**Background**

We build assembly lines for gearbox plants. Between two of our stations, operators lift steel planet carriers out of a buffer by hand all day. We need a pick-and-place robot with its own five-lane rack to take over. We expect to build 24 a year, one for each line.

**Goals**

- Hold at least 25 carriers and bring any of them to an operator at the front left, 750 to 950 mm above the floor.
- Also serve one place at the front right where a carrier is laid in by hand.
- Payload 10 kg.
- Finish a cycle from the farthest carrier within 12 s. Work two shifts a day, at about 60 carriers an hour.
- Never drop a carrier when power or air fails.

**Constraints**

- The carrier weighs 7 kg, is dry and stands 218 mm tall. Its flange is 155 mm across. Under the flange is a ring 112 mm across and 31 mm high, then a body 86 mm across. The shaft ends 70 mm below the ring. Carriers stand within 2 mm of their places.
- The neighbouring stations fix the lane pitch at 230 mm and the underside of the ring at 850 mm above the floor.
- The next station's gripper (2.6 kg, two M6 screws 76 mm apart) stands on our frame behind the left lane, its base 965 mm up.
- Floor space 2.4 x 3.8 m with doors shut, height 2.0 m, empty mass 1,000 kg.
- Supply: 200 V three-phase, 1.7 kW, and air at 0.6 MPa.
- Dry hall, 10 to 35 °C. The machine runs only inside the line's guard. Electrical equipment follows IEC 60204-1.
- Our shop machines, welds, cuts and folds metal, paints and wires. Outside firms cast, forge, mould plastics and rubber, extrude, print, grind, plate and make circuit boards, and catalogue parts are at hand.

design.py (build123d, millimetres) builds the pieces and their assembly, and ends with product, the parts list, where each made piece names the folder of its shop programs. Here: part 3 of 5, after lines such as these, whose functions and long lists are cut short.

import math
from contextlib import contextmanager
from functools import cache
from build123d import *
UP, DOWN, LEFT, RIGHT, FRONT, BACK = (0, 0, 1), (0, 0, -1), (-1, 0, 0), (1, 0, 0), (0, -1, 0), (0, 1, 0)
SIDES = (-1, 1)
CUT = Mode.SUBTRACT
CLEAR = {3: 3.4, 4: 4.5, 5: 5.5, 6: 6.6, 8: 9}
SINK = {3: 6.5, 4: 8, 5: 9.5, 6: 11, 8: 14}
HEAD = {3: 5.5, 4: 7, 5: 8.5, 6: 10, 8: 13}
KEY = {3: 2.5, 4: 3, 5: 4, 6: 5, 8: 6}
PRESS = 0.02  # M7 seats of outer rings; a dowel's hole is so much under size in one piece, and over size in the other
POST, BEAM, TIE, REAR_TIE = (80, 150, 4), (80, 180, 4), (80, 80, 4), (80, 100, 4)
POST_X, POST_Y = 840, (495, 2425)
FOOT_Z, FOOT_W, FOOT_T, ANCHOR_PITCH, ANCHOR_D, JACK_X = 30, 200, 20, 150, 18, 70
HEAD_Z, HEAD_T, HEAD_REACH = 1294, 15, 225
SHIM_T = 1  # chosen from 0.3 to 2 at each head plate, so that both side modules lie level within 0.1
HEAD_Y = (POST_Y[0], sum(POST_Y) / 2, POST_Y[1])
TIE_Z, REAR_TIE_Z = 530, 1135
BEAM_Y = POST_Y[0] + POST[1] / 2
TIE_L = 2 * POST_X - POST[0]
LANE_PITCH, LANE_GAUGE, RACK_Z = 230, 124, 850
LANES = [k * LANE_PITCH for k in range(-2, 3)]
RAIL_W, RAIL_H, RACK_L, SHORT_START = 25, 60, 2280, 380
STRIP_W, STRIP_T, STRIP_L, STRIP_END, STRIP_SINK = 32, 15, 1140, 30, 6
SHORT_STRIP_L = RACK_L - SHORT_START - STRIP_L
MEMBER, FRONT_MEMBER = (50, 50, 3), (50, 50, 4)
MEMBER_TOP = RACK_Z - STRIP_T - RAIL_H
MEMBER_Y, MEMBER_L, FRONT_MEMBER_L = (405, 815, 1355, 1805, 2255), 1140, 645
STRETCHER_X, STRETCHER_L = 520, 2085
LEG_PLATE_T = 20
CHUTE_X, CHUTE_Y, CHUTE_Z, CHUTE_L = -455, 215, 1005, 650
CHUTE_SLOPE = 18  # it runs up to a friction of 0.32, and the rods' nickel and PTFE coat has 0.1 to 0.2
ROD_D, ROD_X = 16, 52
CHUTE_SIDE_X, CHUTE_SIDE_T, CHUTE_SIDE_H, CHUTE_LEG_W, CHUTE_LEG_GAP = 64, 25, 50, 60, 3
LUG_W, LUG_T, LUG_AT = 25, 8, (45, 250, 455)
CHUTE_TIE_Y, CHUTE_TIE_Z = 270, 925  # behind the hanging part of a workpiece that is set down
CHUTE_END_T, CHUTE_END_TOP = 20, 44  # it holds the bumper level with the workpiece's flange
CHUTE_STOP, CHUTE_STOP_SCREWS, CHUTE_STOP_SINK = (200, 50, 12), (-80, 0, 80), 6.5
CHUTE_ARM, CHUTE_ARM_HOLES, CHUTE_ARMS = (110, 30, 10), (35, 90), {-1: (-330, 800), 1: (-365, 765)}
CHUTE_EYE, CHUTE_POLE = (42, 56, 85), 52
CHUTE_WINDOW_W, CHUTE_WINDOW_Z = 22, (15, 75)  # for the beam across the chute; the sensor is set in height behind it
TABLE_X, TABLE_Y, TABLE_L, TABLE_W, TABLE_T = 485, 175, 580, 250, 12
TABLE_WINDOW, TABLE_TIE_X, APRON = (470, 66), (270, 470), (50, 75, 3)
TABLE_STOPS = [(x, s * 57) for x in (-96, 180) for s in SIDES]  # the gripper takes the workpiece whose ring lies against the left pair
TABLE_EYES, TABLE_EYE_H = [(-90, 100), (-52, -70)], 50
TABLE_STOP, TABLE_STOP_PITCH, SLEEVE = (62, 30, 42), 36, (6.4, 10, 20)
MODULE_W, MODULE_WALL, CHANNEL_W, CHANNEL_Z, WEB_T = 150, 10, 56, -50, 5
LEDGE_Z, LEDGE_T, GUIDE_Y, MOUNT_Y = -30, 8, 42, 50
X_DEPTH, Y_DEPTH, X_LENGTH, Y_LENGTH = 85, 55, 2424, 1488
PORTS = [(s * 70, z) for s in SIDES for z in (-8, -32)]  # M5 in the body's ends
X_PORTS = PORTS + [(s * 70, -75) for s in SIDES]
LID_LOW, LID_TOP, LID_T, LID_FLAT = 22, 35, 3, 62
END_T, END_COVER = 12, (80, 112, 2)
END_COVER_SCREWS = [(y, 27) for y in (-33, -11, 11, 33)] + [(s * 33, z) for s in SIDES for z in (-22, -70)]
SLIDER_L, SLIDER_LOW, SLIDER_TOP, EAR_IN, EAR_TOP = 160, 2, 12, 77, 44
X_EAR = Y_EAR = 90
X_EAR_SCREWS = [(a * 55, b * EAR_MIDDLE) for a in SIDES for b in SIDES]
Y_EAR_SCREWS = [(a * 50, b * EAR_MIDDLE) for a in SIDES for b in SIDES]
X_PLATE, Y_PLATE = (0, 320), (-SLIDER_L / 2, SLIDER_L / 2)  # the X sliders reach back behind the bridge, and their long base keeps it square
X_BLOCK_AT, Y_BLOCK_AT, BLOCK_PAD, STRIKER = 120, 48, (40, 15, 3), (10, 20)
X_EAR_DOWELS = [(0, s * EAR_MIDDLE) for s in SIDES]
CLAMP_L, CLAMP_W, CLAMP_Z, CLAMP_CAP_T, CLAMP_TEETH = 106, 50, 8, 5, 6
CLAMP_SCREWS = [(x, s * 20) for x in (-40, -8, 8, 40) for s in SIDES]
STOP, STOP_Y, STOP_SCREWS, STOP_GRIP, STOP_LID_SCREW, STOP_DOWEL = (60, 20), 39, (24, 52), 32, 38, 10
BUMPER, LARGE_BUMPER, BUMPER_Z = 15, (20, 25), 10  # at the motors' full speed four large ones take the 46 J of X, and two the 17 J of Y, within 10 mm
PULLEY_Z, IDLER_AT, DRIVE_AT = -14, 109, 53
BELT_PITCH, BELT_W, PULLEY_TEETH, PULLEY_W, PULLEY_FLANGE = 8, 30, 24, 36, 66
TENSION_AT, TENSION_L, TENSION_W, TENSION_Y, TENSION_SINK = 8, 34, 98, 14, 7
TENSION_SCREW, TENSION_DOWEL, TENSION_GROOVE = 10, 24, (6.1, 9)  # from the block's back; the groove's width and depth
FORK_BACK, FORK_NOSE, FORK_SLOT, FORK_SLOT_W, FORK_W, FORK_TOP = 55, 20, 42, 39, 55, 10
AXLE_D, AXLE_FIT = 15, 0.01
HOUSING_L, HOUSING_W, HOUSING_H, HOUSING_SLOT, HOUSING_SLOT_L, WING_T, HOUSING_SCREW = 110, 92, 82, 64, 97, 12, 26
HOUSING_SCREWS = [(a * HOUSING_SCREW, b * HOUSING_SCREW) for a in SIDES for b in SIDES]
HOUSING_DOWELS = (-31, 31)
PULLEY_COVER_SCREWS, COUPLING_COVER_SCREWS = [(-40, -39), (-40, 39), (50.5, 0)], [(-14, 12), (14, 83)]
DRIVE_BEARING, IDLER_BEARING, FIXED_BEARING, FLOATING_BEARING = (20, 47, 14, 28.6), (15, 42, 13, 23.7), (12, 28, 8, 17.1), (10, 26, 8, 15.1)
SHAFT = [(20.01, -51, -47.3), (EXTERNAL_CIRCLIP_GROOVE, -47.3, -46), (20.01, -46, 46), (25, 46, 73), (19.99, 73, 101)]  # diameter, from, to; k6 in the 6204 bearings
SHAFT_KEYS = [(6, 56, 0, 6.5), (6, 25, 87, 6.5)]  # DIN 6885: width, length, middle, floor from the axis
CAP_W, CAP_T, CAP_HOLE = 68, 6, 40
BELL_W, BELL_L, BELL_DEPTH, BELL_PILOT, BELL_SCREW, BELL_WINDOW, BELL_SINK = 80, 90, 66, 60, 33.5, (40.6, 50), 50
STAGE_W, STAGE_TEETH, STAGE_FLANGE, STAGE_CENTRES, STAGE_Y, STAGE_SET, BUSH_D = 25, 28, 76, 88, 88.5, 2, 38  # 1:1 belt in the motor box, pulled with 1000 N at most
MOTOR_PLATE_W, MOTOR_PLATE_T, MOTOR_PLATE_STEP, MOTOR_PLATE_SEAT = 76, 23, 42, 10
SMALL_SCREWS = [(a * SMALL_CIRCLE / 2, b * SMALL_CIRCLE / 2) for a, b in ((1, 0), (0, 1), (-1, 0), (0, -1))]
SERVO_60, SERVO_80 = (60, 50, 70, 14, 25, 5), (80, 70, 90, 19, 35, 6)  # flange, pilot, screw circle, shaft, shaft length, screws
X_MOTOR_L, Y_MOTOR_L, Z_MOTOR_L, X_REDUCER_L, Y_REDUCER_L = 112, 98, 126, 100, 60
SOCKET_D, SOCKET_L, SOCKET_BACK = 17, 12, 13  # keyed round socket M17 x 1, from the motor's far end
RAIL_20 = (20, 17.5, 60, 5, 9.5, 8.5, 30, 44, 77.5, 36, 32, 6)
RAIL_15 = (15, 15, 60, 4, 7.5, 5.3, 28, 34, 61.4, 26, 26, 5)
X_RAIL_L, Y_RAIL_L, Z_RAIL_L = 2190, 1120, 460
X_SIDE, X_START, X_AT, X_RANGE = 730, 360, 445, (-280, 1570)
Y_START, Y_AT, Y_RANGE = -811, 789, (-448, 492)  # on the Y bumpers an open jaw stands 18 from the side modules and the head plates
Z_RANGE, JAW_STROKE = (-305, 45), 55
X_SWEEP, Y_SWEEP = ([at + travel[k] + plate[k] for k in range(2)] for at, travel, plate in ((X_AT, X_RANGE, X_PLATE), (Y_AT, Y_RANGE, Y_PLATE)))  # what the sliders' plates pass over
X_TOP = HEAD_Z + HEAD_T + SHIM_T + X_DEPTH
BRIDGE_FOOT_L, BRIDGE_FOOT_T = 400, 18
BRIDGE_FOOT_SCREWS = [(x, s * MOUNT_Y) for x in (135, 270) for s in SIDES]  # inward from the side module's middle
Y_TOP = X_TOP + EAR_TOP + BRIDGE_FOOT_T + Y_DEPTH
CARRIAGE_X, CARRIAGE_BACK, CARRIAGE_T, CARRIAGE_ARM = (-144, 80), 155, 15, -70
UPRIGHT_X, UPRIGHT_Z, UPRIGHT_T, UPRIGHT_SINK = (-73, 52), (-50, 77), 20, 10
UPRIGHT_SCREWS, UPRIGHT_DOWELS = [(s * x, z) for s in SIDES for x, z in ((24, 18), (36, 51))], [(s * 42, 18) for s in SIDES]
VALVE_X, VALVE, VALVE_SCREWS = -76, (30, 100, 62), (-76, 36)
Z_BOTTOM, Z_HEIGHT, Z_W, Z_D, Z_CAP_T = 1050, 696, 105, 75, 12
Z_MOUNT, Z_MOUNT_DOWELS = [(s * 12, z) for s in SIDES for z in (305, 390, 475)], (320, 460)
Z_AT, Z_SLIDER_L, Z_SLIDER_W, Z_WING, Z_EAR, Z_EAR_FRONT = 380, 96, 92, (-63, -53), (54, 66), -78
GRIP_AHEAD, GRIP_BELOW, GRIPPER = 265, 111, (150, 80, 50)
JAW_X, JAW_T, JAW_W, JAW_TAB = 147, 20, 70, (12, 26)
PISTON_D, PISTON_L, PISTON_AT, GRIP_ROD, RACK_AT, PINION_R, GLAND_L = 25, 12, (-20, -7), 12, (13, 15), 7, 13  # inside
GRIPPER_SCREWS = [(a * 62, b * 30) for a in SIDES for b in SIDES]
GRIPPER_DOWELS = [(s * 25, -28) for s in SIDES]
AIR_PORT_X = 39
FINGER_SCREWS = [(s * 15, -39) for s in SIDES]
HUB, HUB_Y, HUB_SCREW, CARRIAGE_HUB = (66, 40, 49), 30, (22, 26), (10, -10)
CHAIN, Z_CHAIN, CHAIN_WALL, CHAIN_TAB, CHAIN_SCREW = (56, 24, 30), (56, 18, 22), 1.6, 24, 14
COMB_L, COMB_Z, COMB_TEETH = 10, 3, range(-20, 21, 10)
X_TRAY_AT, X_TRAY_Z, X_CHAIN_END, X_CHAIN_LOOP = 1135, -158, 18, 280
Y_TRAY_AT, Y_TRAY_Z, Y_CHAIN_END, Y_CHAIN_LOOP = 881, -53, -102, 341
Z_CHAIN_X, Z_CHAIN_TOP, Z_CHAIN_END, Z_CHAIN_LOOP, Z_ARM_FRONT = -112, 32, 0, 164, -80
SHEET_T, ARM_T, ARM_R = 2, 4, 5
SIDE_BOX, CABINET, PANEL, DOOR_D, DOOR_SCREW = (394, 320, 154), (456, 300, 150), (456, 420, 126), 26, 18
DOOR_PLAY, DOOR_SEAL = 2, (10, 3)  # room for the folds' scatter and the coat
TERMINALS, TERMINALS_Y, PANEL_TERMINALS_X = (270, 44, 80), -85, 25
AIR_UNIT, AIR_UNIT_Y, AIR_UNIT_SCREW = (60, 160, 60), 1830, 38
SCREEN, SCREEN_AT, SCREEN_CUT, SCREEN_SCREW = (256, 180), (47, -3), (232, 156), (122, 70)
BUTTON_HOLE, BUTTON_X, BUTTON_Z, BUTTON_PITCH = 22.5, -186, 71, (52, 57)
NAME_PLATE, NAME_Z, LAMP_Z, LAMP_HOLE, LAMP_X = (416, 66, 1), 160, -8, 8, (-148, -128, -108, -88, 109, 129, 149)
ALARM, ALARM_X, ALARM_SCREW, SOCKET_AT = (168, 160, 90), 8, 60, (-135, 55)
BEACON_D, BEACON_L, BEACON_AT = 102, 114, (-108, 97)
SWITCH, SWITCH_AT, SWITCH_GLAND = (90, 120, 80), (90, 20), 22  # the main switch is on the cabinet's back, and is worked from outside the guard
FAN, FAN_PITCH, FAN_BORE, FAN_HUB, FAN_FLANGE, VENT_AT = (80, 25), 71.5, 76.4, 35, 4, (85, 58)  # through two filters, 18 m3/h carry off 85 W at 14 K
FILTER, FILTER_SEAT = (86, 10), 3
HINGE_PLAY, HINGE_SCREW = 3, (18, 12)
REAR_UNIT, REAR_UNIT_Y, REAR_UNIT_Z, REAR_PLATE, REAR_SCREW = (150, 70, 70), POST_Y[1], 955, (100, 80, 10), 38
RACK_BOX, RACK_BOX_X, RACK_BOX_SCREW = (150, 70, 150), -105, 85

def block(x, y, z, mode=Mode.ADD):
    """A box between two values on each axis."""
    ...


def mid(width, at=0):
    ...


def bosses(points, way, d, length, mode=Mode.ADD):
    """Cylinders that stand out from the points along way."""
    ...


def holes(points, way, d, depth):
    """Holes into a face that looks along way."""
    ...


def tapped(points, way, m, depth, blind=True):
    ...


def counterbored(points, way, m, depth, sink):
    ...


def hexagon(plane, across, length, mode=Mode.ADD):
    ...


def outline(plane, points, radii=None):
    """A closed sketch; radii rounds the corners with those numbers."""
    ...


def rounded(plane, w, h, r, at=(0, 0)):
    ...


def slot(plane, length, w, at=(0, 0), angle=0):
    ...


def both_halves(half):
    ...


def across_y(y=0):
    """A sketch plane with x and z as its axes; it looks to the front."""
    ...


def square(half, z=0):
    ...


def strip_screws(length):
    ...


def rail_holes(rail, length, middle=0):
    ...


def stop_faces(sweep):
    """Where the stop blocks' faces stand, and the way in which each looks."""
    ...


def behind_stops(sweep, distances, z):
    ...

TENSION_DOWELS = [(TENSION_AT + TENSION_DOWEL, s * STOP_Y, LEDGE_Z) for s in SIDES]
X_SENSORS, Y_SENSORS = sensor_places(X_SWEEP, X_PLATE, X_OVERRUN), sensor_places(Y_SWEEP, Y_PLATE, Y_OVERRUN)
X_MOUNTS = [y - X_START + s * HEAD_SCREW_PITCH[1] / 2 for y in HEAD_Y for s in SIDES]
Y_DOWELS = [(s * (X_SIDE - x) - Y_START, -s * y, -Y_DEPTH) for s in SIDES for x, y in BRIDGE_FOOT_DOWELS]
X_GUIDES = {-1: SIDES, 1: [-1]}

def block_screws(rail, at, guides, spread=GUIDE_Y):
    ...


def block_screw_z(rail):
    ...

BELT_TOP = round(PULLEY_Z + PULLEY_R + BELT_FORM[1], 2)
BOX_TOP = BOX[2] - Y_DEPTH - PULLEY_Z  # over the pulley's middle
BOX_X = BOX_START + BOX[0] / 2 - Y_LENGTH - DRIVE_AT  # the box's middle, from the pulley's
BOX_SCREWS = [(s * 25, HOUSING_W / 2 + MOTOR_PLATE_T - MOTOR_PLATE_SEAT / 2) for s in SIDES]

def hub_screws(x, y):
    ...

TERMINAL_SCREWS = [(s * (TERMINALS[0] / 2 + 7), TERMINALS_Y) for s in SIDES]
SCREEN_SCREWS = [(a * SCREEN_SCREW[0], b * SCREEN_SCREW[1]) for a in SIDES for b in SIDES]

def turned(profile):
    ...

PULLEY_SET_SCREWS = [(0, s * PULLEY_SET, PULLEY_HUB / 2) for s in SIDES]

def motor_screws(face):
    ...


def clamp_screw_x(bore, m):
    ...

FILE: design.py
def cable_chain(size, r, upper, lower):
    """It turns about the origin; both runs point along +x and end in tabs that are screwed down."""
    w, h, pitch = size
    first, last = upper - CHAIN_TAB / 2, lower - CHAIN_TAB / 2
    length = first + math.pi * r + last
    count = round(length / pitch)

    def point(s, out):
        if s <= first:
            return first - s, r + out
        if s >= first + math.pi * r:
            return s - first - math.pi * r, -r - out
        return -(r + out) * math.sin((s - first) / r), (r + out) * math.cos((s - first) / r)

    joints = [k * length / count for k in range(count + 1)]
    edges = [[point(-CHAIN_TAB, side * h / 2), *(point(s + gap, side * out) for s in joints for gap, out in ((-2, h / 2), (0, h / 5), (2, h / 2))), point(length + CHAIN_TAB, side * h / 2)] for side in SIDES]
    links = [(a + b) / 2 for a, b in zip(joints, joints[1:])]
    with BuildSketch(Plane.XZ) as bars:
        for s in links:
            for side in SIDES:
                Polygon(*[point(s + a * pitch / 4, side * (h / 2 - b)) for a, b in ((-1, 0.2), (1, 0.2), (1, CHAIN_WALL), (-1, CHAIN_WALL))][::side], align=None)
    with BuildPart() as chain:
        for s in SIDES:
            extrude(outline(across_y(s * w / 2), edges[0] + edges[1][::-1]), CHAIN_WALL, dir=(0, -s, 0))
        extrude(bars.sketch, w / 2 - CHAIN_WALL, both=True)
        for x, z in ((upper, r - h / 2), (lower, -r - h / 2)):
            block(mid(CHAIN_TAB, x), mid(w), (z, z + CHAIN_WALL))
            holes([(x, s * CHAIN_SCREW, z) for s in SIDES], DOWN, CLEAR[4], CHAIN_WALL)
            end = x + CHAIN_TAB / 2
            block((end - CHAIN_WALL, end), mid(w), (z, z + COMB_Z + CHAIN_WALL))
            for y in COMB_TEETH:  # the cables are tied to a comb
                block((end, end + COMB_L), mid(6, y), (z + COMB_Z, z + COMB_Z + CHAIN_WALL))
        holes([(x, w / 2, z) for x, z in (point(s, 0) for s in links)], BACK, h / 4, w)
    return chain.part


X_CHAIN_R = (EAR_TOP - X_TRAY_Z - SHEET_T) / 2
Y_CHAIN_R = (EAR_TOP + CARRIAGE_T - Y_TRAY_Z - SHEET_T) / 2
Z_CHAIN_R = (UPRIGHT_T - ARM_T - Z_ARM_FRONT) / 2


def make_x_chain():
    return cable_chain(CHAIN, X_CHAIN_R, X_AT + X_CHAIN_END - X_CHAIN_LOOP, X_TRAY_AT - X_CHAIN_LOOP)


def make_y_chain():
    return cable_chain(CHAIN, Y_CHAIN_R, Y_AT + Y_CHAIN_END - Y_CHAIN_LOOP, Y_TRAY_AT - Y_CHAIN_LOOP)


def make_z_chain():
    return cable_chain(Z_CHAIN, Z_CHAIN_R, Z_AT + Z_CHAIN_END - Z_CHAIN_LOOP, Y_TOP + Z_CHAIN_TOP - Z_BOTTOM - Z_CHAIN_LOOP)


# Grippers, valves and sensors as sold

def make_gripper_body():
    w, d, h = GRIPPER
    with BuildPart() as body:
        Box(w, d, h)
        chamfer(body.edges().filter_by(Axis.X), 1.5)
        for s in SIDES:
            holes([(s * w / 2, s * PISTON_AT[0], PISTON_AT[1])], (s, 0, 0), GRIP_ROD + 0.06, GLAND_L)
            holes([(s * (w / 2 - GLAND_L), s * PISTON_AT[0], PISTON_AT[1])], (s, 0, 0), PISTON_D, PISTON_L + JAW_STROKE)
            holes([(s * w / 2, s * RACK_AT[0], RACK_AT[1])], (s, 0, 0), GRIP_ROD + 0.06, w)
        holes([(0, 0, RACK_AT[1] + 6)], UP, 2 * PINION_R + 1, 12)
        holes([(0, 0, RACK_AT[1] + 9)], UP, 6.06, 20)
        tapped([(x, y, h / 2) for x, y in GRIPPER_SCREWS], UP, 6, 12, blind=False)
        holes([(x, y, h / 2) for x, y in GRIPPER_DOWELS], UP, 5 + PRESS, 7)
        tapped([(s * AIR_PORT_X, -d / 2, 0) for s in SIDES], FRONT, 5, 6, blind=False)
    return body.part


def make_gripper_jaw():
    """The end plate with its piston and its rack rod."""
    w, _, h = GRIPPER
    with BuildPart() as jaw:
        block((JAW_X, JAW_X + JAW_T), mid(JAW_W), mid(h))
        block((JAW_X, JAW_X + JAW_TAB[0]), mid(JAW_W), (-h / 2, -h / 2 - JAW_TAB[1]))
        bosses([(JAW_X, *PISTON_AT)], LEFT, GRIP_ROD, JAW_X - w / 2 + GLAND_L)
        bosses([(w / 2 - GLAND_L, *PISTON_AT)], LEFT, PISTON_D - 0.06, PISTON_L)
        bosses([(JAW_X, *RACK_AT)], LEFT, GRIP_ROD, JAW_X + 15)
        for at in (PISTON_AT, RACK_AT):  # the rods' sunk screws
            holes([(JAW_X + JAW_T, *at)], RIGHT, SINK[8], 8)
            bosses([(JAW_X + JAW_T - 8, *at)], RIGHT, HEAD[8], 7.5)
            hexagon(Plane((JAW_X + JAW_T, *at), z_dir=LEFT), KEY[8], 5, CUT)
        tapped([(JAW_X, y, z) for y, z in FINGER_SCREWS], LEFT, 6, JAW_TAB[0], blind=False)
    return jaw.part


def make_gripper_pinion():
    r = PINION_R - 0.1
    return turned([(0, -10.9), (3, -10.9), (3, -5.9), (r, -5.9), (r, 5.9), (3, 5.9), (3, 8.9), (0, 8.9)])


def make_speed_valve():
    with BuildPart() as valve:
        add(turned([(0, -5), (2.5, -5), (2.5, 0), (6, 0), (6, 17), (3.5, 17), (3.5, 26), (0, 26)]))
        bosses([(0, 0, 10)], FRONT, 13, 15)
    return valve.part


def make_air_valve():
    w, length, h = VALVE
    middle = sum(VALVE_SCREWS) / 2
    with BuildPart() as valve:
        block(mid(w), mid(length, middle), (0, h))
        block(mid(w), mid(length + 24, middle), (0, 4))
        bosses([(s * 7, middle - 30, h) for s in SIDES] + [(0, middle + 30, h)], UP, 12, 12)
        holes([(0, y, 4) for y in VALVE_SCREWS], UP, CLEAR[4], 4)
    return valve.part


def make_air_unit():
    """Filter, regulator and gauge on their bracket, which lies on z = 0."""
    w, h, d = AIR_UNIT
    with BuildPart() as unit:
        block(mid(2 * AIR_UNIT_SCREW + 16), mid(30), (0, 3))
        block(mid(w), mid(50), (0, d))
        bosses([(0, -h * 0.6, d / 2)], BACK, 40, h)
        bosses([(0, 0, d)], UP, 42, 18)
        holes([(s * AIR_UNIT_SCREW, 0, 3) for s in SIDES], UP, CLEAR[4], 3)
    return unit.part


def make_sensor_hub():
    w, d, h = HUB
    with BuildPart() as hub:
        extrude(rounded(Plane.XY, w, d, 3), h)
        block(mid(w), (0, d / 2 + 12), (0, 4))
        bosses([(x, -d / 2, 16) for x in (-2, 12)], FRONT, 10, 8)
        holes([(*p, 4) for p in hub_screws(0, 0)], UP, CLEAR[4], 4)
    return hub.part


def make_jaw_sensor():
    with BuildPart() as sensor:
        bosses([(0, 0, 0)], UP, 8, 52)
        bosses([(0, 0, 52)], UP, 10, 22)
        bosses([(0, 0, 69)], LEFT, 8, 16)
    return sensor.part


def make_limit_sensor():
    """It looks up, and its back lies on y = 0."""
    with BuildPart() as sensor:
        block(mid(28), (0, 8), (-14, 0))
        holes([(0, 8, -7)], BACK, CLEAR[3], 8)
    return sensor.part


def make_table_sensor():
    with BuildPart() as sensor:
        block((-8, 8), mid(22), (0, TABLE_EYE_H))
        block((8, 20), mid(22), (0, 4))
        holes([(14, 0, 4)], UP, CLEAR[4], 4)
    return sensor.part


def make_chute_sensor():
    """It looks along +x through the side of its hood, whose top shows the lamp and the trimmer. Its pole screws into z = 0."""
    w, d, h = CHUTE_EYE
    base = CHUTE_POLE + 3
    with BuildPart() as sensor:
        bosses([(0, 0, 0)], DOWN, 8, CHUTE_ARM[2])
        bosses([(0, 0, 0)], UP, 12, CHUTE_POLE)
        block(mid(w + 4), mid(d + 20), (CHUTE_POLE, base))
        extrude(outline(Plane.YZ, both_halves([(d / 2, base), (d / 2, base + h)]), {1: 3, 2: 3}), w / 2, both=True)
        holes([(0, 0, base + h)], UP, 22, 3)
        block((w / 2 - 3, w / 2), mid(CHUTE_WINDOW_W), [base + z for z in CHUTE_WINDOW_Z], CUT)
        bosses([(0, s * (d / 2 + 5), base) for s in SIDES], UP, HEAD[4], 4)
    return sensor.part


def make_rear_gripper():
    w, d, h = REAR_UNIT
    with BuildPart() as unit:
        block(mid(w), mid(d), (0, h))
        for s in SIDES:
            block((s * (w / 2 + 12), s * (w / 2 + 36)), mid(d), (10, h - 4))
            bosses([(s * w / 2, 0, z) for z in (24, 52)], (s, 0, 0), 12, 12)
            block((s * (w / 2 + 12), s * (w / 2 + 22)), (-d / 2, -d / 2 - 70), (10, 30))
        extrude(slot(across_y(-d / 2), 80, 36, (w / 2 + 62, 44)), -10)
        holes([(w / 2 + 82, -d / 2, 44)], FRONT, 16, 10)
        tapped([(s * REAR_SCREW, 0, 0) for s in SIDES], DOWN, 6, 12, blind=False)
    return unit.part


# Electrical parts as sold

def make_rack_box():
    w, d, h = RACK_BOX
    with BuildPart() as box:
        extrude(rounded(Plane.XZ, w, h, 4, (0, -h / 2)), d / 2, both=True)
        block(mid(2 * RACK_BOX_SCREW + 16), mid(30), (-3, 0))
        block(mid(90, -15), (-d / 2 - 1, 0), (-100, -30))
        holes([(s * RACK_BOX_SCREW, 0, 0) for s in SIDES], UP, CLEAR[4], 3)
    return box.part


def make_terminal_strip():
    w, h, d = TERMINALS
    with BuildPart() as strip:
        block(mid(w + 28), mid(35), (0, 3))
        for s in SIDES:  # the rail stands on two brackets
            block((s * w / 2, s * (w / 2 - 3)), mid(35), (0, d - 45))
        block(mid(w), mid(h), (d - 45, d))
        holes([(x, 0, 3) for x, _ in TERMINAL_SCREWS], UP, CLEAR[4], 3)
    return strip.part


def make_earth_lug():
    with BuildPart() as lug:
        extrude(slot(Plane.XY, 20, 10, (0, 5), 90), 1)
        bosses([(0, 9, 2.5)], BACK, 5, 10)
        holes([(0, 0, 1)], UP, 4.3, 1)
    return lug.part


def make_fan_frame():
    """Its outlet lies on z = 0."""
    w, t = FAN
    with BuildPart() as frame:
        for z in (0, t - FAN_FLANGE):
            extrude(rounded(Plane.XY.offset(z), w, w, 3.5), FAN_FLANGE)
        bosses([(0, 0, 0)], UP, w - 0.4, t)
        bosses(square(FAN_PITCH / 2), UP, 8, t)  # closed corners take the screws' force
        holes([(0, 0, t)], UP, FAN_BORE, t)
        holes(square(FAN_PITCH / 2, t), UP, 4.3, t)
        bosses([(0, 0, 0)], UP, FAN_HUB, 3)
        block(mid(w - 2), mid(4), (0, 3))
        block(mid(4), mid(w - 2), (0, 3))
    return frame.part


def make_fan_rotor():
    with BuildPart() as rotor:
        bosses([(0, 0, 3.4)], UP, FAN_HUB, FAN[1] - 4)
        with Locations((0, 0, 14)), PolarLocations(26, 7):
            Box(20, 20, 1, rotation=(40, 0, 0))
    return rotor.part


def make_filter():
    """A grille over a mat, which lies on the wall; the mat is drawn solid."""
    w, t = FILTER
    with BuildPart() as cover:
        extrude(rounded(Plane.XY, w, w, 4), t)
        for k in range(6):
            extrude(slot(Plane.XY.offset(t), 70, 6, ((k - 2.5) * 10, 0), 90), -3, mode=CUT)
        counterbored(square(FAN_PITCH / 2, t), UP, 4, t, t - FILTER_SEAT)
    return cover.part


def make_door_seal():
    """It lies in the folds of the cabinet's door, and the case's rim presses 1 into it."""
    w, h, (wide, t) = CABINET[0] + HINGE_PLAY, CABINET[1] + DOOR_PLAY, DOOR_SEAL
    with BuildPart() as seal:
        block(mid(w), mid(h), (0, t))
        fillet(seal.edges().group_by(Axis.Z)[0], SHEET_T)
        block(mid(w - 2 * wide), mid(h - 2 * wide), (0, t), CUT)
    return seal.part

def make_main_switch():
    """In its own housing, with two glands below and a handle that takes a padlock."""
    w, h, d = SWITCH
    with BuildPart() as switch:
        extrude(rounded(Plane.XY, w, h, 5), d)
        block(mid(w / 2), mid(h + 28), (0, 3))
        bosses([(0, 0, d)], UP, 64, 10)
        extrude(slot(Plane.XY.offset(d + 10), 58, 14, angle=90), 22)
        holes([(7, 14, d + 22)], RIGHT, 9, 14)
        bosses([(s * SWITCH_GLAND, -h / 2, d / 2) for s in SIDES], FRONT, 24, 20)
        holes([(0, s * (h / 2 + 7), 3) for s in SIDES], UP, CLEAR[4], 3)
    return switch.part


def control_unit(size):
    w, h, d = size
    with BuildPart() as unit:
        block(mid(w), mid(h), (0, d))
        block(mid(w), mid(h + 28), (0, 3))
        block(mid(w / 2), mid(h / 2), (d, d + 6))  # terminals
        holes([(0, s * (h / 2 + 7), 3) for s in SIDES], UP, CLEAR[4], 3)
    return unit.part


def panel_button(*head):
    """For a 22 mm hole; head is the outline in front of the panel."""
    return turned([(0, -34), (11, -34), (11, 0), (13.5, 0), *head])


def make_push_button():
    return panel_button((13.5, 9), (11, 9), (11, 12), (0, 13))


def make_flush_button():
    return panel_button((13.5, 9), (11, 9), (11, 8.5), (0, 8.5))


def make_mushroom_button():
    return panel_button((13.5, 9), (8, 9), (8, 18), (19, 18), (19, 24), (14, 29), (0, 31))


def make_blanking_plug():
    return panel_button((13.5, 2), (9, 4), (0, 5))


def make_selector():
    with BuildPart() as switch:
        add(panel_button((13.5, 9), (0, 9)))
        extrude(slot(Plane.XY.offset(9), 24, 6, angle=135), 14)
    return switch.part


def make_legend_plate():
    with BuildPart() as plate:
        extrude(outline(Plane.XY, [(-15, 24), (-15, -15), (15, -15), (15, 24)], {1: 14, 2: 14}), 0.5, dir=UP)
        holes([(0, 0, 0.5)], UP, BUTTON_HOLE, 0.5)
    return plate.part


def make_lamp():
    return turned([(0, -20), (LAMP_HOLE / 2, -20), (LAMP_HOLE / 2, 0), (5.5, 0), (5.5, 2), (3.5, 5), (0, 6)])


def make_screen_case():
    with BuildPart() as case:
        extrude(rounded(Plane.XY, *SCREEN, 3), 9)
        extrude(rounded(Plane.XY, SCREEN_CUT[0] - 2, SCREEN_CUT[1] - 2, 3), -42)
        block(mid(184), mid(138), (6, 9), CUT)
        tapped([(x, y, 0) for x, y in SCREEN_SCREWS], DOWN, 4, 7, blind=False)
    return case.part


def make_screen_face():
    with BuildPart() as film:
        block(mid(184), mid(138), (6, 7.5))
    return film.part


def make_alarm_case():
    w, h, d = ALARM
    with BuildPart() as case:
        block(mid(w), (0, h), mid(d))
        bosses([(w / 2 - 24, 24, d / 2)], UP, 20, 12)
        bosses([(-w / 2, BEACON_AT[1], 0)], LEFT, BEACON_D - 4, -BEACON_AT[0] - w / 2)
        tapped([(s * ALARM_SCREW, 0, 0) for s in SIDES], FRONT, 5, 10, blind=False)
    return case.part


def make_alarm_horn():
    with BuildPart() as horn:
        extrude(rounded(Plane.XY, 100, 100, 10), 16)
        extrude(rounded(Plane.XY.offset(3), 88, 88, 8), 13, mode=CUT)
        add(turned([(0, 3), (32, 3), (18, 24), (12, 24), (12, 20), (0, 20)]))
    return horn.part


def make_beacon():
    r = BEACON_D / 2
    with BuildPart() as lens:
        revolve(outline(Plane.XZ, [(0, 0), (r, 0), (r, 28), (r - 4, 28), (r - 6, BEACON_L), (0, BEACON_L)], {4: 40}), Axis.Z)
    return lens.part


def make_hinge():
    """Shut, with its pin on z = 0; one leaf lies on the case and the other on the door's rim. Drawn as one piece."""
    face = 2 * SHEET_T + HINGE_PLAY
    with BuildPart() as hinge:
        block((0, face), mid(56), (-18, -1))
        block((face - SHEET_T, face), mid(56), (1, 20))
        bosses([(face + 4, -28, 0)], BACK, 11, 56)
        bosses([(face + 4, -32, 0)], BACK, 6, 64)
        holes([(face, a * HINGE_SCREW[0], b * HINGE_SCREW[1]) for a in SIDES for b in SIDES], RIGHT, CLEAR[4], face)
    return hinge.part


def make_service_socket():
    with BuildPart() as socket:
        extrude(rounded(Plane.YZ, 100, 60, 5), 14)
        extrude(rounded(Plane.YZ, 70, 44, 4), 20)
        tapped([(0, s * 35, 0) for s in SIDES], LEFT, 4, 8, blind=False)
    return socket.part


# Assembly: where each copy stands, what it moves with, and in which order it goes in

PLACES, BODIES, JOINS, STEPS = {}, {"frame": []}, [], [[]]
HERE = Location()


def facing(point, way, x=None):
    return Plane(point, x_dir=x, z_dir=way).location


def spot(frame, point):
    return [round(v, 3) for v in (frame * Pos(point)).position]


def heading(frame, way):
    return [round(v, 4) for v in (frame * Pos(way)).position - frame.position]


def place(piece, body, frame, spots=((0, 0, 0),)):
    """Notes copies of a piece, and gives their names."""
    start = len(PLACES.setdefault(piece, []))
    PLACES[piece] += [frame * (s if isinstance(s, Location) else Pos(s)) for s in spots]
    names = [f"{piece}-{k + 1}" for k in range(start, len(PLACES[piece]))]
    BODIES.setdefault(body, []).extend(names)
    return names


def put(names, frame=HERE, way=UP, travel=100, then=None):
    """It comes from way; then is a second move, for what has to be brought in from the side first."""
    route = {"path": [heading(frame, Vector(way) * travel), heading(frame, then)]} if then else {"from": heading(frame, way), "travel": travel}
    STEPS[-1].append({"put": names, **route})
    return names


def fit(piece, body, frame=HERE, spots=((0, 0, 0),), way=UP, travel=100, then=None):
    return put(place(piece, body, frame, spots), frame, way, travel, then)


def lay(piece, body, frame, spots=((0, 0, 0),)):
    """Belts and chains are laid where they run; the word for that is "threaded"."""
    STEPS[-1].append({"put": (names := place(piece, body, frame, spots)), "in_place": "threaded"})
    return names


def screws(size, body, frame, points, way, kind="Cap screw", then=None, beyond=2):
    return fit(f"{kind} {size}", body, frame, [facing(p, way) for p in points], way, int(size.partition("x")[2]) + beyond, then)


def join(how, firsts, seconds):
    JOINS.extend([a, b, how] for a in firsts for b in seconds)


def fit_dowels(size, host, body, frame, points, way):
    """They are pressed half their length into the host's face, which looks along way."""
    length = int(size.partition("x")[2])
    join("press", fit(f"Dowel pin {size}", body, frame, [facing(Vector(p) - Vector(way) * length / 2, way) for p in points], way, length), host)


@contextmanager
def aside(name, frame=HERE, way=UP, travel=100):
    """What is built on the bench and then goes in as one."""
    STEPS.append([])
    yield
    steps = STEPS.pop()
    STEPS[-1].append({"group": name, "steps": steps})
    put([f"@{name}"], frame, way, travel)


def fit_bearing(name, inner, outer, frame, at, way, travel=40):
    rings = place(f"{name} inner ring", inner, frame, [at]), place(f"{name} outer ring", outer, frame, [at])
    put(rings[0] + rings[1], frame, way, travel)
    return rings


def clinch(piece, sheet, frame, points, way, body="frame"):
    """Pressed into the bare sheet; way is where a nut's body or a stud's tip points."""
    names = fit(f"Clinch {piece}", body, frame, [facing(p, way) for p in points], Vector(way) * (1 if "nut" in piece else -1), 14)
    join("press", names, sheet)


EARTHS = {}


def fit_earth(name, body, frame, stud=True, travel=12):
    """One earth lead's end, on a spot that is masked in painting; the lead leaves along +y."""
    EARTHS[name] = body, frame
    fit("Toothed washer", body, frame, travel=travel)
    fit("Earth lug", body, frame, [(0, 0, 0.5)], travel=travel)
    if stud:
        fit("Nut M4", body, frame, [(0, 0, 1.5)], travel=travel)
    else:
        screws("M4x6", body, frame, [(0, 0, 1.5)], UP, "Button screw")


def fit_feet(points):
    with aside("levelling feet", way=DOWN, travel=50):
        fit("Levelling foot", "frame", spots=[(x, y, 0) for x, y in points])
        fit("Nut M16", "frame", spots=[(x, y, FOOT_Z - 14.8) for x, y in points], travel=60)


def fit_legs(points, members):
    for (x, y), member in zip(points, members):
        leg = fit("Leg", "frame", spots=[(x, y, FOOT_Z + LEG_PLATE_T)], way=DOWN, travel=10)
        join("weld", leg, [member, *fit("Leg plate", "frame", spots=[(x, y, FOOT_Z)], way=DOWN, travel=10)])


def build_frame():
    turn = {-1: HERE, 1: Rot(0, 0, 180)}
    posts, beams = {}, {}
    for s in SIDES:
        for y in POST_Y:
            foot = fit("Post foot", "frame", spots=[Pos(s * POST_X, y, FOOT_Z) * turn[s]])
            posts[s, y] = fit("Post", "frame", spots=[(s * POST_X, y, FOOT_Z + FOOT_T)])
            join("weld", foot, posts[s, y])
        beams[s] = fit("Left beam" if s < 0 else "Right beam", "frame", spots=[(s * POST_X, BEAM_Y, HEAD_Z - BEAM[1] / 2)], travel=200)
        tie = fit("Side tie", "frame", spots=[(s * POST_X, BEAM_Y, TIE_Z)], way=(s, 0, 0))
        join("weld", beams[s] + tie, posts[s, POST_Y[0]] + posts[s, POST_Y[1]])
    ties = fit("Cross tie", "frame", spots=[(-TIE_L / 2, y, TIE_Z) for y in POST_Y])
    rear = fit("Rear tie", "frame", spots=[(-TIE_L / 2, POST_Y[1], REAR_TIE_Z)], travel=250)
    for tie, y in zip(ties + rear, (*POST_Y, POST_Y[1])):
        join("weld", [tie], posts[-1, y] + posts[1, y])
    for s in SIDES:
        for y in HEAD_Y:
            under = posts.get((s, y), beams[s])
            plate = fit("Head plate", "frame", spots=[Pos(s * POST_X, y, HEAD_Z) * turn[s]])
            gussets = fit("Gusset", "frame", spots=[Pos(s * TIE_L / 2, y + k * (POST[1] / 2 - 14), HEAD_Z) * turn[s] for k in SIDES], way=(-s, 0, 0))
            join("weld", plate, under + gussets)
            join("weld", gussets, under)
    return ties


def build_rack(ties):
    half, low = MEMBER[0] / 2, TIE_Z + TIE[1] / 2
    stretchers = fit("Stretcher", "frame", spots=[(s * STRETCHER_X, SHORT_START, low + half) for s in SIDES])
    join("weld", stretchers, ties)
    members = []
    for y in MEMBER_Y:
        posts = fit("Rack post", "frame", spots=[(s * STRETCHER_X, y, low + MEMBER[1]) for s in SIDES])
        members += fit("Cross member", "frame", spots=[(-MEMBER_L / 2, y, MEMBER_TOP - half)])
        join("weld", posts, members[-1:])
        JOINS.extend([a, b, "weld"] for a, b in zip(posts, stretchers))
    rails = [x + s * LANE_GAUGE / 2 for x in LANES for s in SIDES]
    long = fit("Long rail", "frame", spots=[(x, 0, MEMBER_TOP) for x in rails[:6]])
    short = fit("Short rail", "frame", spots=[(x, SHORT_START, MEMBER_TOP) for x in rails[6:]])
    front = fit("Front member", "frame", spots=[(-MEMBER_L / 2, half, MEMBER_TOP - half)], way=FRONT)
    join("weld", long + short, members)
    join("weld", long, front)
    legs = [(-STRETCHER_X, half), (FRONT_MEMBER_L - MEMBER_L / 2 - half, half)]
    fit_legs(legs, front * 2)

    weld_chute(front)
    post = fit("Rear post", "frame", spots=[(LANES[0], REAR_UNIT_Y, low)], way=BACK)
    join("weld", post, ties[1:] + fit("Rear plate", "frame", spots=[(LANES[0], REAR_UNIT_Y, REAR_UNIT_Z)], travel=30))

    corners = build_table(members[0])

    fit_feet([(s * (POST_X - JACK_X), y) for s in SIDES for y in POST_Y] + legs + corners)
    fit_strips(rails)
    fit_chute()


CHUTE, LUG_X = Pos(CHUTE_X, CHUTE_Y, CHUTE_Z) * Rot(CHUTE_SLOPE, 0, 0), CHUTE_SIDE_X + CHUTE_SIDE_T / 2
CHUTE_END = CHUTE * Pos(0, -CHUTE_L - CHUTE_END_T / 2, 0)
CHUTE_ARM_FRAMES = [Pos(CHUTE_X + s * (CHUTE_SIDE_X + CHUTE_SIDE_T), y, z) * Rot(0, 0, 90 - 90 * s) for s, (y, z) in CHUTE_ARMS.items()]
CHUTE_EYES = [spot(arm, (x, 0, CHUTE_ARM[2])) for arm, x in zip(CHUTE_ARM_FRAMES, CHUTE_ARM_HOLES)]


def weld_chute(member):
    sides = put(place("Chute side", "frame", CHUTE, [(s * LUG_X, 0, 0) for s in SIDES]))
    join("weld", sides, member + fit("Chute tie", "frame", spots=[(CHUTE_X - CHUTE_SIDE_X, CHUTE_TIE_Y, CHUTE_TIE_Z)]) + fit("Chute end", "frame", CHUTE_END, way=FRONT))
    for side, arm in zip(sides, CHUTE_ARM_FRAMES):
        join("weld", [side], fit("Chute arm", "frame", arm, way=RIGHT, travel=20))


def fit_chute():
    for s in SIDES:
        with aside(f"chute rod {s}", CHUTE):
            rod = fit("Chute rod", "frame", CHUTE, [(s * ROD_X, 0, 0)])
            join("weld", rod, fit("Rod lug", "frame", CHUTE, [Pos(s * LUG_X, -y, 0) * Rot(0, 0, 90 - 90 * s) for y in LUG_AT], (s, 0, 0)))
    screws("M8x20", "frame", CHUTE, [(s * LUG_X, -y, LUG_T / 2) for s in SIDES for y in LUG_AT], UP)
    stop, (_, d, t) = CHUTE_END * Pos(0, 0, CHUTE_END_TOP), CHUTE_STOP
    fit("Chute stop", "frame", stop)
    screws("M6x16", "frame", stop, [(x, 0, t - CHUTE_STOP_SINK) for x in CHUTE_STOP_SCREWS], UP)
    fit("Large bumper", "frame", stop, [facing((0, d / 2, t / 2), BACK)], BACK, 12)
    # Sender and receiver face each other, and a workpiece at the stop breaks their beam
    fit("Chute sensor", "frame", spots=[facing((x, y, z), UP, (to_x - x, to_y - y, 0)) for (x, y, z), (to_x, to_y, _) in zip(CHUTE_EYES, CHUTE_EYES[::-1])], travel=20)


def fit_strips(rails):
    z, rear = RACK_Z - STRIP_T, RACK_L - STRIP_L
    for piece, length, starts in (("Long strip", STRIP_L, [(x, 0) for x in rails[:6]]), ("Short strip", SHORT_STRIP_L, [(x, SHORT_START) for x in rails[6:]]),
                                  ("Long strip", STRIP_L, [(x, rear) for x in rails])):
        fit(piece, "frame", spots=[(x, y, z) for x, y in starts], travel=5)
        screws("M5x16", "frame", HERE, [(x, y + k, RACK_Z - STRIP_SINK) for x, y in starts for k in strip_screws(length)], UP, "Flange screw", then=(LANE_GAUGE / 2, 0, 0), beyond=STRIP_SINK + 2)


TABLE = Pos(TABLE_X, TABLE_Y, MEMBER_TOP - MEMBER[1] + APRON[1])


def build_table(member):
    table = TABLE
    x, y, z = (TABLE_L - MEMBER[0]) / 2, (TABLE_W - MEMBER[0]) / 2, -APRON[1] / 2
    corners = [(TABLE_X + a * x, TABLE_Y + b * y) for b in SIDES for a in SIDES]
    ties = fit("Table tie", "frame", spots=[(at, TABLE_Y + TABLE_W / 2, MEMBER_TOP - MEMBER[1] / 2) for at in TABLE_TIE_X], way=FRONT)
    long = fit("Long apron", "frame", table, [(-TABLE_L / 2, s * y, z) for s in SIDES])
    join("weld", ties, [member, long[1]])
    join("weld", long, fit("Short apron", "frame", table, [(s * x, MEMBER[0] / 2 - y, z) for s in SIDES]))
    fit_legs(corners, [long[0], long[0], long[1], long[1]])
    join("weld", long, fit("Table top", "frame", table))
    return corners


def fit_table_stops():
    table = TABLE
    fit("Table stop", "frame", table, [Pos(x, y, TABLE_T) * Rot(0, 0, 180 * (y < 0)) for x, y in TABLE_STOPS])
    points = [(x + s * TABLE_STOP_PITCH / 2, y) for x, y in TABLE_STOPS for s in SIDES]
    fit("Sleeve", "frame", table, [(x, y, TABLE_T) for x, y in points], travel=50)
    screws("M6x30", "frame", table, [(x, y, TABLE_T + SLEEVE[2]) for x, y in points], UP, "Flange screw", beyond=25)
    fit("Table sensor", "frame", table, [(x, y, TABLE_T) for x, y in TABLE_EYES])
    screws("M4x12", "frame", table, [(x + 14, y, TABLE_T + 4) for x, y in TABLE_EYES], UP)


def fit_guide(axis, rail, length, fixed, moving, frame, middle, at, spread, sizes):
    """One rail with its two blocks; frame lies on the rail's seat."""
    fit(f"{axis} rail", fixed, frame, [(middle, 0, 0)])
    screws(sizes, fixed, frame, [(x, 0, rail[1] - rail[5]) for x in rail_holes(rail, length, middle)], UP)
    for s in SIDES:
        fit(f"{axis} block", moving, frame, [(at + s * spread, 0, 0)], RIGHT, middle + length / 2 - at + 2 * spread + 40)


def fit_stops(body, fixed, frame, sweep):
    blocks = [Pos(x, s * STOP_Y, 0) * Rot(0, 0, 90 - 90 * way) for x, way in stop_faces(sweep) for s in SIDES]
    fit_dowels("6x16", body, fixed, frame, behind_stops(sweep, [STOP_DOWEL], LEDGE_Z), UP)
    fit("Stop block", fixed, frame, blocks)
    screws("M6x40", fixed, frame, behind_stops(sweep, STOP_SCREWS, LEDGE_Z + STOP_GRIP), UP)
    for b in blocks:
        fit("Large bumper", fixed, frame * b, [facing((0, 0, BUMPER_Z), RIGHT)], RIGHT, 12)


def fit_belt_drive(axis, body, fixed, moving, frame, length, at):
    """Drive pulley, idler, tensioner, belt and clamp of a module."""
    shaft, idler = f"{axis} shaft", f"{axis} idler"
    drive, far = frame * Pos(length + DRIVE_AT, 0, PULLEY_Z), frame * Pos(IDLER_AT, 0, PULLEY_Z)
    housing = fit("Drive housing", fixed, drive, way=RIGHT)
    screws("M5x20", fixed, frame, [(length + WING_T - 5, y, z) for y, z in PORTS], RIGHT)
    fit("Drive pulley", shaft, drive)
    with aside(f"{axis} drive shaft", drive, BACK, 110):
        piece = fit("Drive shaft", shaft, drive)
        inner, outer = fit_bearing("Drive bearing", shaft, fixed, drive, facing((0, HOUSING_SLOT / 2, 0), BACK), FRONT, 100)
        fit("Key 6x56", shaft, drive, [(0, *SHAFT_KEYS[0][2:])])
    more = fit_bearing("Drive bearing", shaft, fixed, drive, facing((0, -HOUSING_SLOT / 2, 0), FRONT), FRONT)
    join("press", inner + more[0], piece)
    join("press", outer + more[1], housing)
    screws("M5x5", shaft, drive, [(x, y, SHAFT_KEYS[0][3] + SHAFT_KEYS[0][0] + 5) for x, y, _ in PULLEY_SET_SCREWS], UP, "Set screw")
    join("snap", fit("Circlip", shaft, drive, [facing((0, -HOUSING_W / 2, 0), FRONT)], FRONT, 10), piece)
    fit("Bearing cap", fixed, drive, [(0, -HOUSING_W / 2, 0)], FRONT, 20)
    screws("M5x16", fixed, drive, [(x, -HOUSING_W / 2 - CAP_T, z) for x, z in HOUSING_SCREWS], FRONT)

    with aside(f"{axis} idler", far):
        with aside(f"{axis} idler pulley", far):
            pulley = fit("Idler pulley", idler, far)
            for s in SIDES:
                way = (0, s, 0)
                join("press", fit_bearing("Idler bearing", fixed, idler, far, facing((0, s * (PULLEY_W / 2 - IDLER_BEARING[2]), 0), way), way)[1], pulley)
        fit("Idler fork", fixed, far, way=LEFT)
        fit("Shim ring", fixed, far, [facing((0, s * PULLEY_W / 2, 0), (0, s, 0)) for s in SIDES])
        fit("Idler axle", fixed, far, [facing((0, 0, 0), BACK)], BACK, 60)
        screws("M4x6", fixed, far, [(0, (FORK_W + FORK_SLOT_W) / 4, (AXLE_D - AXLE_FIT) / 2 + 6)], UP, "Set screw")
    fit_dowels("6x16", body, fixed, frame, TENSION_DOWELS, UP)
    fit("Tension block", fixed, frame, [(TENSION_AT, 0, 0)])
    screws("M6x40", fixed, frame, [(TENSION_AT + TENSION_SCREW, s * STOP_Y, LEDGE_Z + STOP_GRIP) for s in SIDES], UP)
    fit("Nut M6", fixed, frame, [facing((TENSION_AT + TENSION_L, s * TENSION_Y, PULLEY_Z), RIGHT) for s in SIDES])
    screws("M6x50", fixed, frame, [(TENSION_AT + TENSION_SINK, s * TENSION_Y, PULLEY_Z) for s in SIDES], LEFT)

    fit("Belt clamp", moving, frame, [(at, 0, 0)])
    lay(f"{axis} belt", fixed, far)
    fit("Clamp cap", moving, frame, [(at, 0, 0)])
    screws("M4x20", moving, frame, [(at + x, y, BELT_TOP + CLAMP_CAP_T) for x, y in CLAMP_SCREWS], UP, "Button screw")
    fit("Key 6x25", shaft, drive, [(0, *SHAFT_KEYS[1][2:])], travel=10)
    fit_dowels("5x12", housing, fixed, drive, [(x, HOUSING_W / 2, 0) for x in HOUSING_DOWELS], BACK)
    return drive


def fit_end_plate(axis, fixed, frame, ports):
    fit(f"{axis} end plate", fixed, frame, way=LEFT, travel=20)
    screws("M5x20", fixed, frame, [(5 - END_T, y, z) for y, z in ports], LEFT)


def fit_lid(axis, fixed, frame, sweep):
    fit(f"{axis} lid", fixed, frame)
    screws("M4x10", fixed, frame, behind_stops(sweep, [STOP_LID_SCREW], LID_TOP), UP, "Button screw")


def fit_sensors(fixed, frame, places):
    fit("Limit sensor", fixed, frame, [(x, 0, 0) for x in places], BACK, 20)
    screws("M3x12", fixed, frame, [(x, 8, -7) for x in places], BACK)


PLUGS = {}


def fit_plug(axis, body, motor, face, length, neck):
    """Its cable leaves along neck."""
    PLUGS[axis] = motor * facing((face[0] / 2, 0, SOCKET_BACK - length), RIGHT, neck)
    fit("Motor plug", body, PLUGS[axis], travel=15)


def fit_gear_motor(axis, fixed, output, frame, face, length, size, turn=0):
    """Reducer and motor, joined on the bench; frame lies on the reducer's output face."""
    rotor, motor = f"{axis} rotor", frame * Pos(0, 0, -length) * Rot(0, 0, turn)
    hub = place(f"{axis} reducer input", rotor, frame)
    put(place(f"{axis} reducer case", fixed, frame) + hub + place(f"{axis} reducer output", output, frame))
    shaft = place(f"{axis} motor rotor", rotor, motor)
    put(place(f"{axis} motor case", fixed, motor) + shaft, frame, DOWN, 45)
    screws(size, fixed, motor, [(x, y, -8) for x, y, _ in motor_screws(face)], DOWN)
    screws("M4x12", rotor, frame, [(clamp_screw_x(face[3], 4), 4, 13 - length)], BACK)
    join("clamp", hub, shaft)
    return motor


X_FRAME = {s: Pos(s * X_SIDE, X_START, X_TOP) * Rot(0, 0, 90) for s in SIDES}
Y_FRAME = Pos(Y_START, X_START + X_AT, Y_TOP)
CARRIAGE = Y_FRAME * Pos(Y_AT, 0, 0)
Z_FRAME = CARRIAGE * Pos(0, -Y_EAR - UPRIGHT_T, Z_BOTTOM - Y_TOP)
GRIP_FRAME = Z_FRAME * Pos(0, -GRIP_AHEAD, Z_AT - GRIP_BELOW)
X_REDUCER_SHAFT, Y_REDUCER_SHAFT, X_COUPLING, Z_COUPLING = (20, 32, 6), (16, 40, 5), (56, 58, (20, 20), 6, (6, 6)), (30, 30, (10, 14), 3)


def build_x_module(s):
    frame, driven, middle = X_FRAME[s], s < 0, X_AT + sum(X_PLATE) / 2
    fit("Shim", "frame", spots=[Pos(s * POST_X, y, HEAD_Z + HEAD_T) * Rot(0, 0, 90 + 90 * s) for y in HEAD_Y], travel=10)
    with aside(f"X module {s}", frame, travel=200):
        body = fit("X drive body" if driven else "X guide body", "frame", frame)
        for k in X_GUIDES[s]:
            fit_guide("X", RAIL_20, X_RAIL_L, "frame", "bridge", frame * Pos(0, k * GUIDE_Y, LEDGE_Z), sum(X_SWEEP) / 2, middle, X_BLOCK_AT, "M5x16")
        runner = fit("X slider", "bridge", frame, [(X_AT, 0, 0)])
        screws("M5x10", "bridge", frame, [(middle + x, y, block_screw_z(RAIL_20)) for x, y in block_screws(RAIL_20, X_BLOCK_AT, X_GUIDES[s])], UP)
        fit_dowels("8x20", runner, "bridge", frame, [(X_AT + x, y, EAR_TOP) for x, y in X_EAR_DOWELS], UP)
        fit_stops(body, "frame", frame, X_SWEEP)
        if driven:
            drive = fit_belt_drive("X", body, "frame", "bridge", frame, X_LENGTH, middle)
            fit("Coupling housing", "frame", drive, [(0, HOUSING_W / 2, 0)], BACK)
            screws("M5x50", "frame", drive, [(x, HOUSING_W / 2 + BELL_L - BELL_SINK, z) for x, z in HOUSING_SCREWS], BACK, beyond=BELL_SINK)
            hub = drive * facing((0, SHAFT[-1][1] + 0.5, 0), BACK, LEFT)
            with aside("X coupling", hub):  # its screws are drawn tight later, through the window
                clamp = fit("X coupling", "X shaft", hub)
                screws("M6x20", "X shaft", hub, [(clamp_screw_x(20, 6), 6, z) for z in (13.5, 44.5)], BACK, beyond=25)
            face = drive * facing((0, HOUSING_W / 2 + BELL_L, 0), FRONT, UP)
            with aside("X gear motor", face, DOWN, 50):
                motor = fit_gear_motor("X", "frame", "X shaft", face, SERVO_80, X_REDUCER_L, "M6x20")
            for k in SIDES:
                screws("M6x20", "frame", face, [(k * BELL_SCREW, j * BELL_SCREW, -10) for j in SIDES], DOWN, then=(k * 60, 0, 0))
            join("clamp", clamp, ["Drive shaft-1", "X reducer output-1"])
            fit_plug("X", "frame", motor, SERVO_80, X_MOTOR_L, BACK)
            covers = [("Pulley cover", drive * Rot(turn, 0, 0) * Pos(0, 0, HOUSING_H / 2), PULLEY_COVER_SCREWS) for turn in (0, 180)]
            for piece, at, points in (*covers, ("Coupling cover", drive * Pos(0, HOUSING_W / 2, BELL_W / 2), COUPLING_COVER_SCREWS)):
                fit(piece, "frame", at, travel=20)
                screws("M4x8", "frame", at, [(x, y, SHEET_T) for x, y in points], UP, "Button screw")
            fit_sensors("frame", frame * Pos(0, MODULE_W / 2, 0), X_SENSORS)
        else:
            fit_end_plate("X", "frame", frame * Pos(X_LENGTH, 0, 0) * Rot(0, 0, 180), X_PORTS)
        fit_end_plate("X", "frame", frame, X_PORTS)
        fit("End cover", "frame", frame, [(-END_T, 0, 0)], LEFT, 20)
        screws("M3x8", "frame", frame, [(-END_T - END_COVER[2], y, z) for y, z in END_COVER_SCREWS], LEFT, "Button screw")
        fit_lid("X", "frame", frame, X_SWEEP)
    screws("M8x25", "frame", frame, [(x, k * MOUNT_Y, -X_DEPTH - SHIM_T - HEAD_T) for x in X_MOUNTS for k in SIDES], DOWN, then=(0, s * 200, 0), beyond=70)
    foot = Pos(s * X_SIDE, X_START + X_AT, X_TOP + EAR_TOP) * Rot(0, 0, 90 + 90 * s)
    fit("Bridge foot", "bridge", foot)
    screws("M6x25", "bridge", foot, [(y, x, BRIDGE_FOOT_T - 7) for x, y in X_EAR_SCREWS], UP)
    return foot


def build_bridge(feet):
    frame = Y_FRAME
    with aside("Y module", frame, travel=200):
        body = fit("Y body", "bridge", frame)
        fit_dowels("8x20", body, "bridge", frame, Y_DOWELS, DOWN)
        for s in SIDES:
            fit_guide("Y", RAIL_15, Y_RAIL_L, "bridge", "carriage", frame * Pos(0, s * GUIDE_Y, LEDGE_Z), sum(Y_SWEEP) / 2, Y_AT, Y_BLOCK_AT, "M4x16")
        runner = fit("Y slider", "carriage", CARRIAGE)
        screws("M4x10", "carriage", CARRIAGE, [(x, y, block_screw_z(RAIL_15)) for x, y in block_screws(RAIL_15, Y_BLOCK_AT, SIDES)], UP)
        fit_stops(body, "bridge", frame, Y_SWEEP)
        drive = fit_belt_drive("Y", body, "bridge", "carriage", frame, Y_LENGTH, Y_AT)
        back = HOUSING_W / 2 + MOTOR_PLATE_T
        fit("Motor plate", "bridge", drive, [(0, HOUSING_W / 2, 0)], BACK)
        screws("M5x25", "bridge", drive, [(x, back - 9, z) for x, z in HOUSING_SCREWS], BACK)
        face = drive * facing((0, back - MOTOR_PLATE_SEAT, STAGE_CENTRES), BACK, UP)
        with aside("Y gear motor", face, DOWN, 50):
            motor = fit_gear_motor("Y", "bridge", "Y reducer", face, SERVO_60, Y_REDUCER_L, "M5x20", turn=90)
        fit_plug("Y", "bridge", motor, SERVO_60, Y_MOTOR_L, UP)
        screws("M5x16", "bridge", face, [(x, y, MOTOR_PLATE_SEAT) for x, y in SMALL_SCREWS], UP, "Button screw")
        stage = drive * Pos(0, STAGE_Y, 0) * Rot(0, -90, 0)
        join("clamp", fit("Shaft pulley", "Y shaft", stage, way=BACK, travel=40), ["Drive shaft-2"])
        join("clamp", fit("Reducer pulley", "Y reducer", stage, [(STAGE_CENTRES, 0, 0)], BACK, 40), ["Y reducer output-1"])
        lay("Motor belt", "bridge", stage)
        fit_end_plate("Y", "bridge", frame, PORTS)
        fit_lid("Y", "bridge", frame, Y_SWEEP)
        fit_sensors("bridge", frame * Pos(0, MODULE_W / 2, 0), Y_SENSORS)
    for foot in feet:
        screws("M6x25", "bridge", foot, [(x, y, 0) for x, y in BRIDGE_FOOT_SCREWS], DOWN)
    box = drive * Pos(BOX_X, 0, BOX_TOP) * Rot(180, 0, 0)
    with aside("motor box", drive, travel=200):
        join("weld", fit("Motor box", "bridge", box), fit("Motor box wall", "bridge", box, way=RIGHT, travel=220))
    screws("M4x10", "bridge", drive, [(x, y, BOX_TOP) for x, y in BOX_SCREWS], UP, "Button screw")
    fit("Carriage plate", "carriage", CARRIAGE)
    screws("M6x25", "carriage", CARRIAGE, [(x, y, EAR_TOP + CARRIAGE_T) for x, y in Y_EAR_SCREWS], UP)
    fit_dowels("8x20", runner, "carriage", CARRIAGE, [(x, -Y_EAR, z) for x, z in UPRIGHT_DOWELS], FRONT)
    upright = fit("Upright plate", "carriage", CARRIAGE, way=FRONT)
    screws("M6x20", "carriage", CARRIAGE, [(x, UPRIGHT_SINK - Y_EAR - UPRIGHT_T, z) for x, z in UPRIGHT_SCREWS], FRONT)
    fit_dowels("8x20", upright, "carriage", Z_FRAME, [(0, 0, z) for z in Z_MOUNT_DOWELS], FRONT)
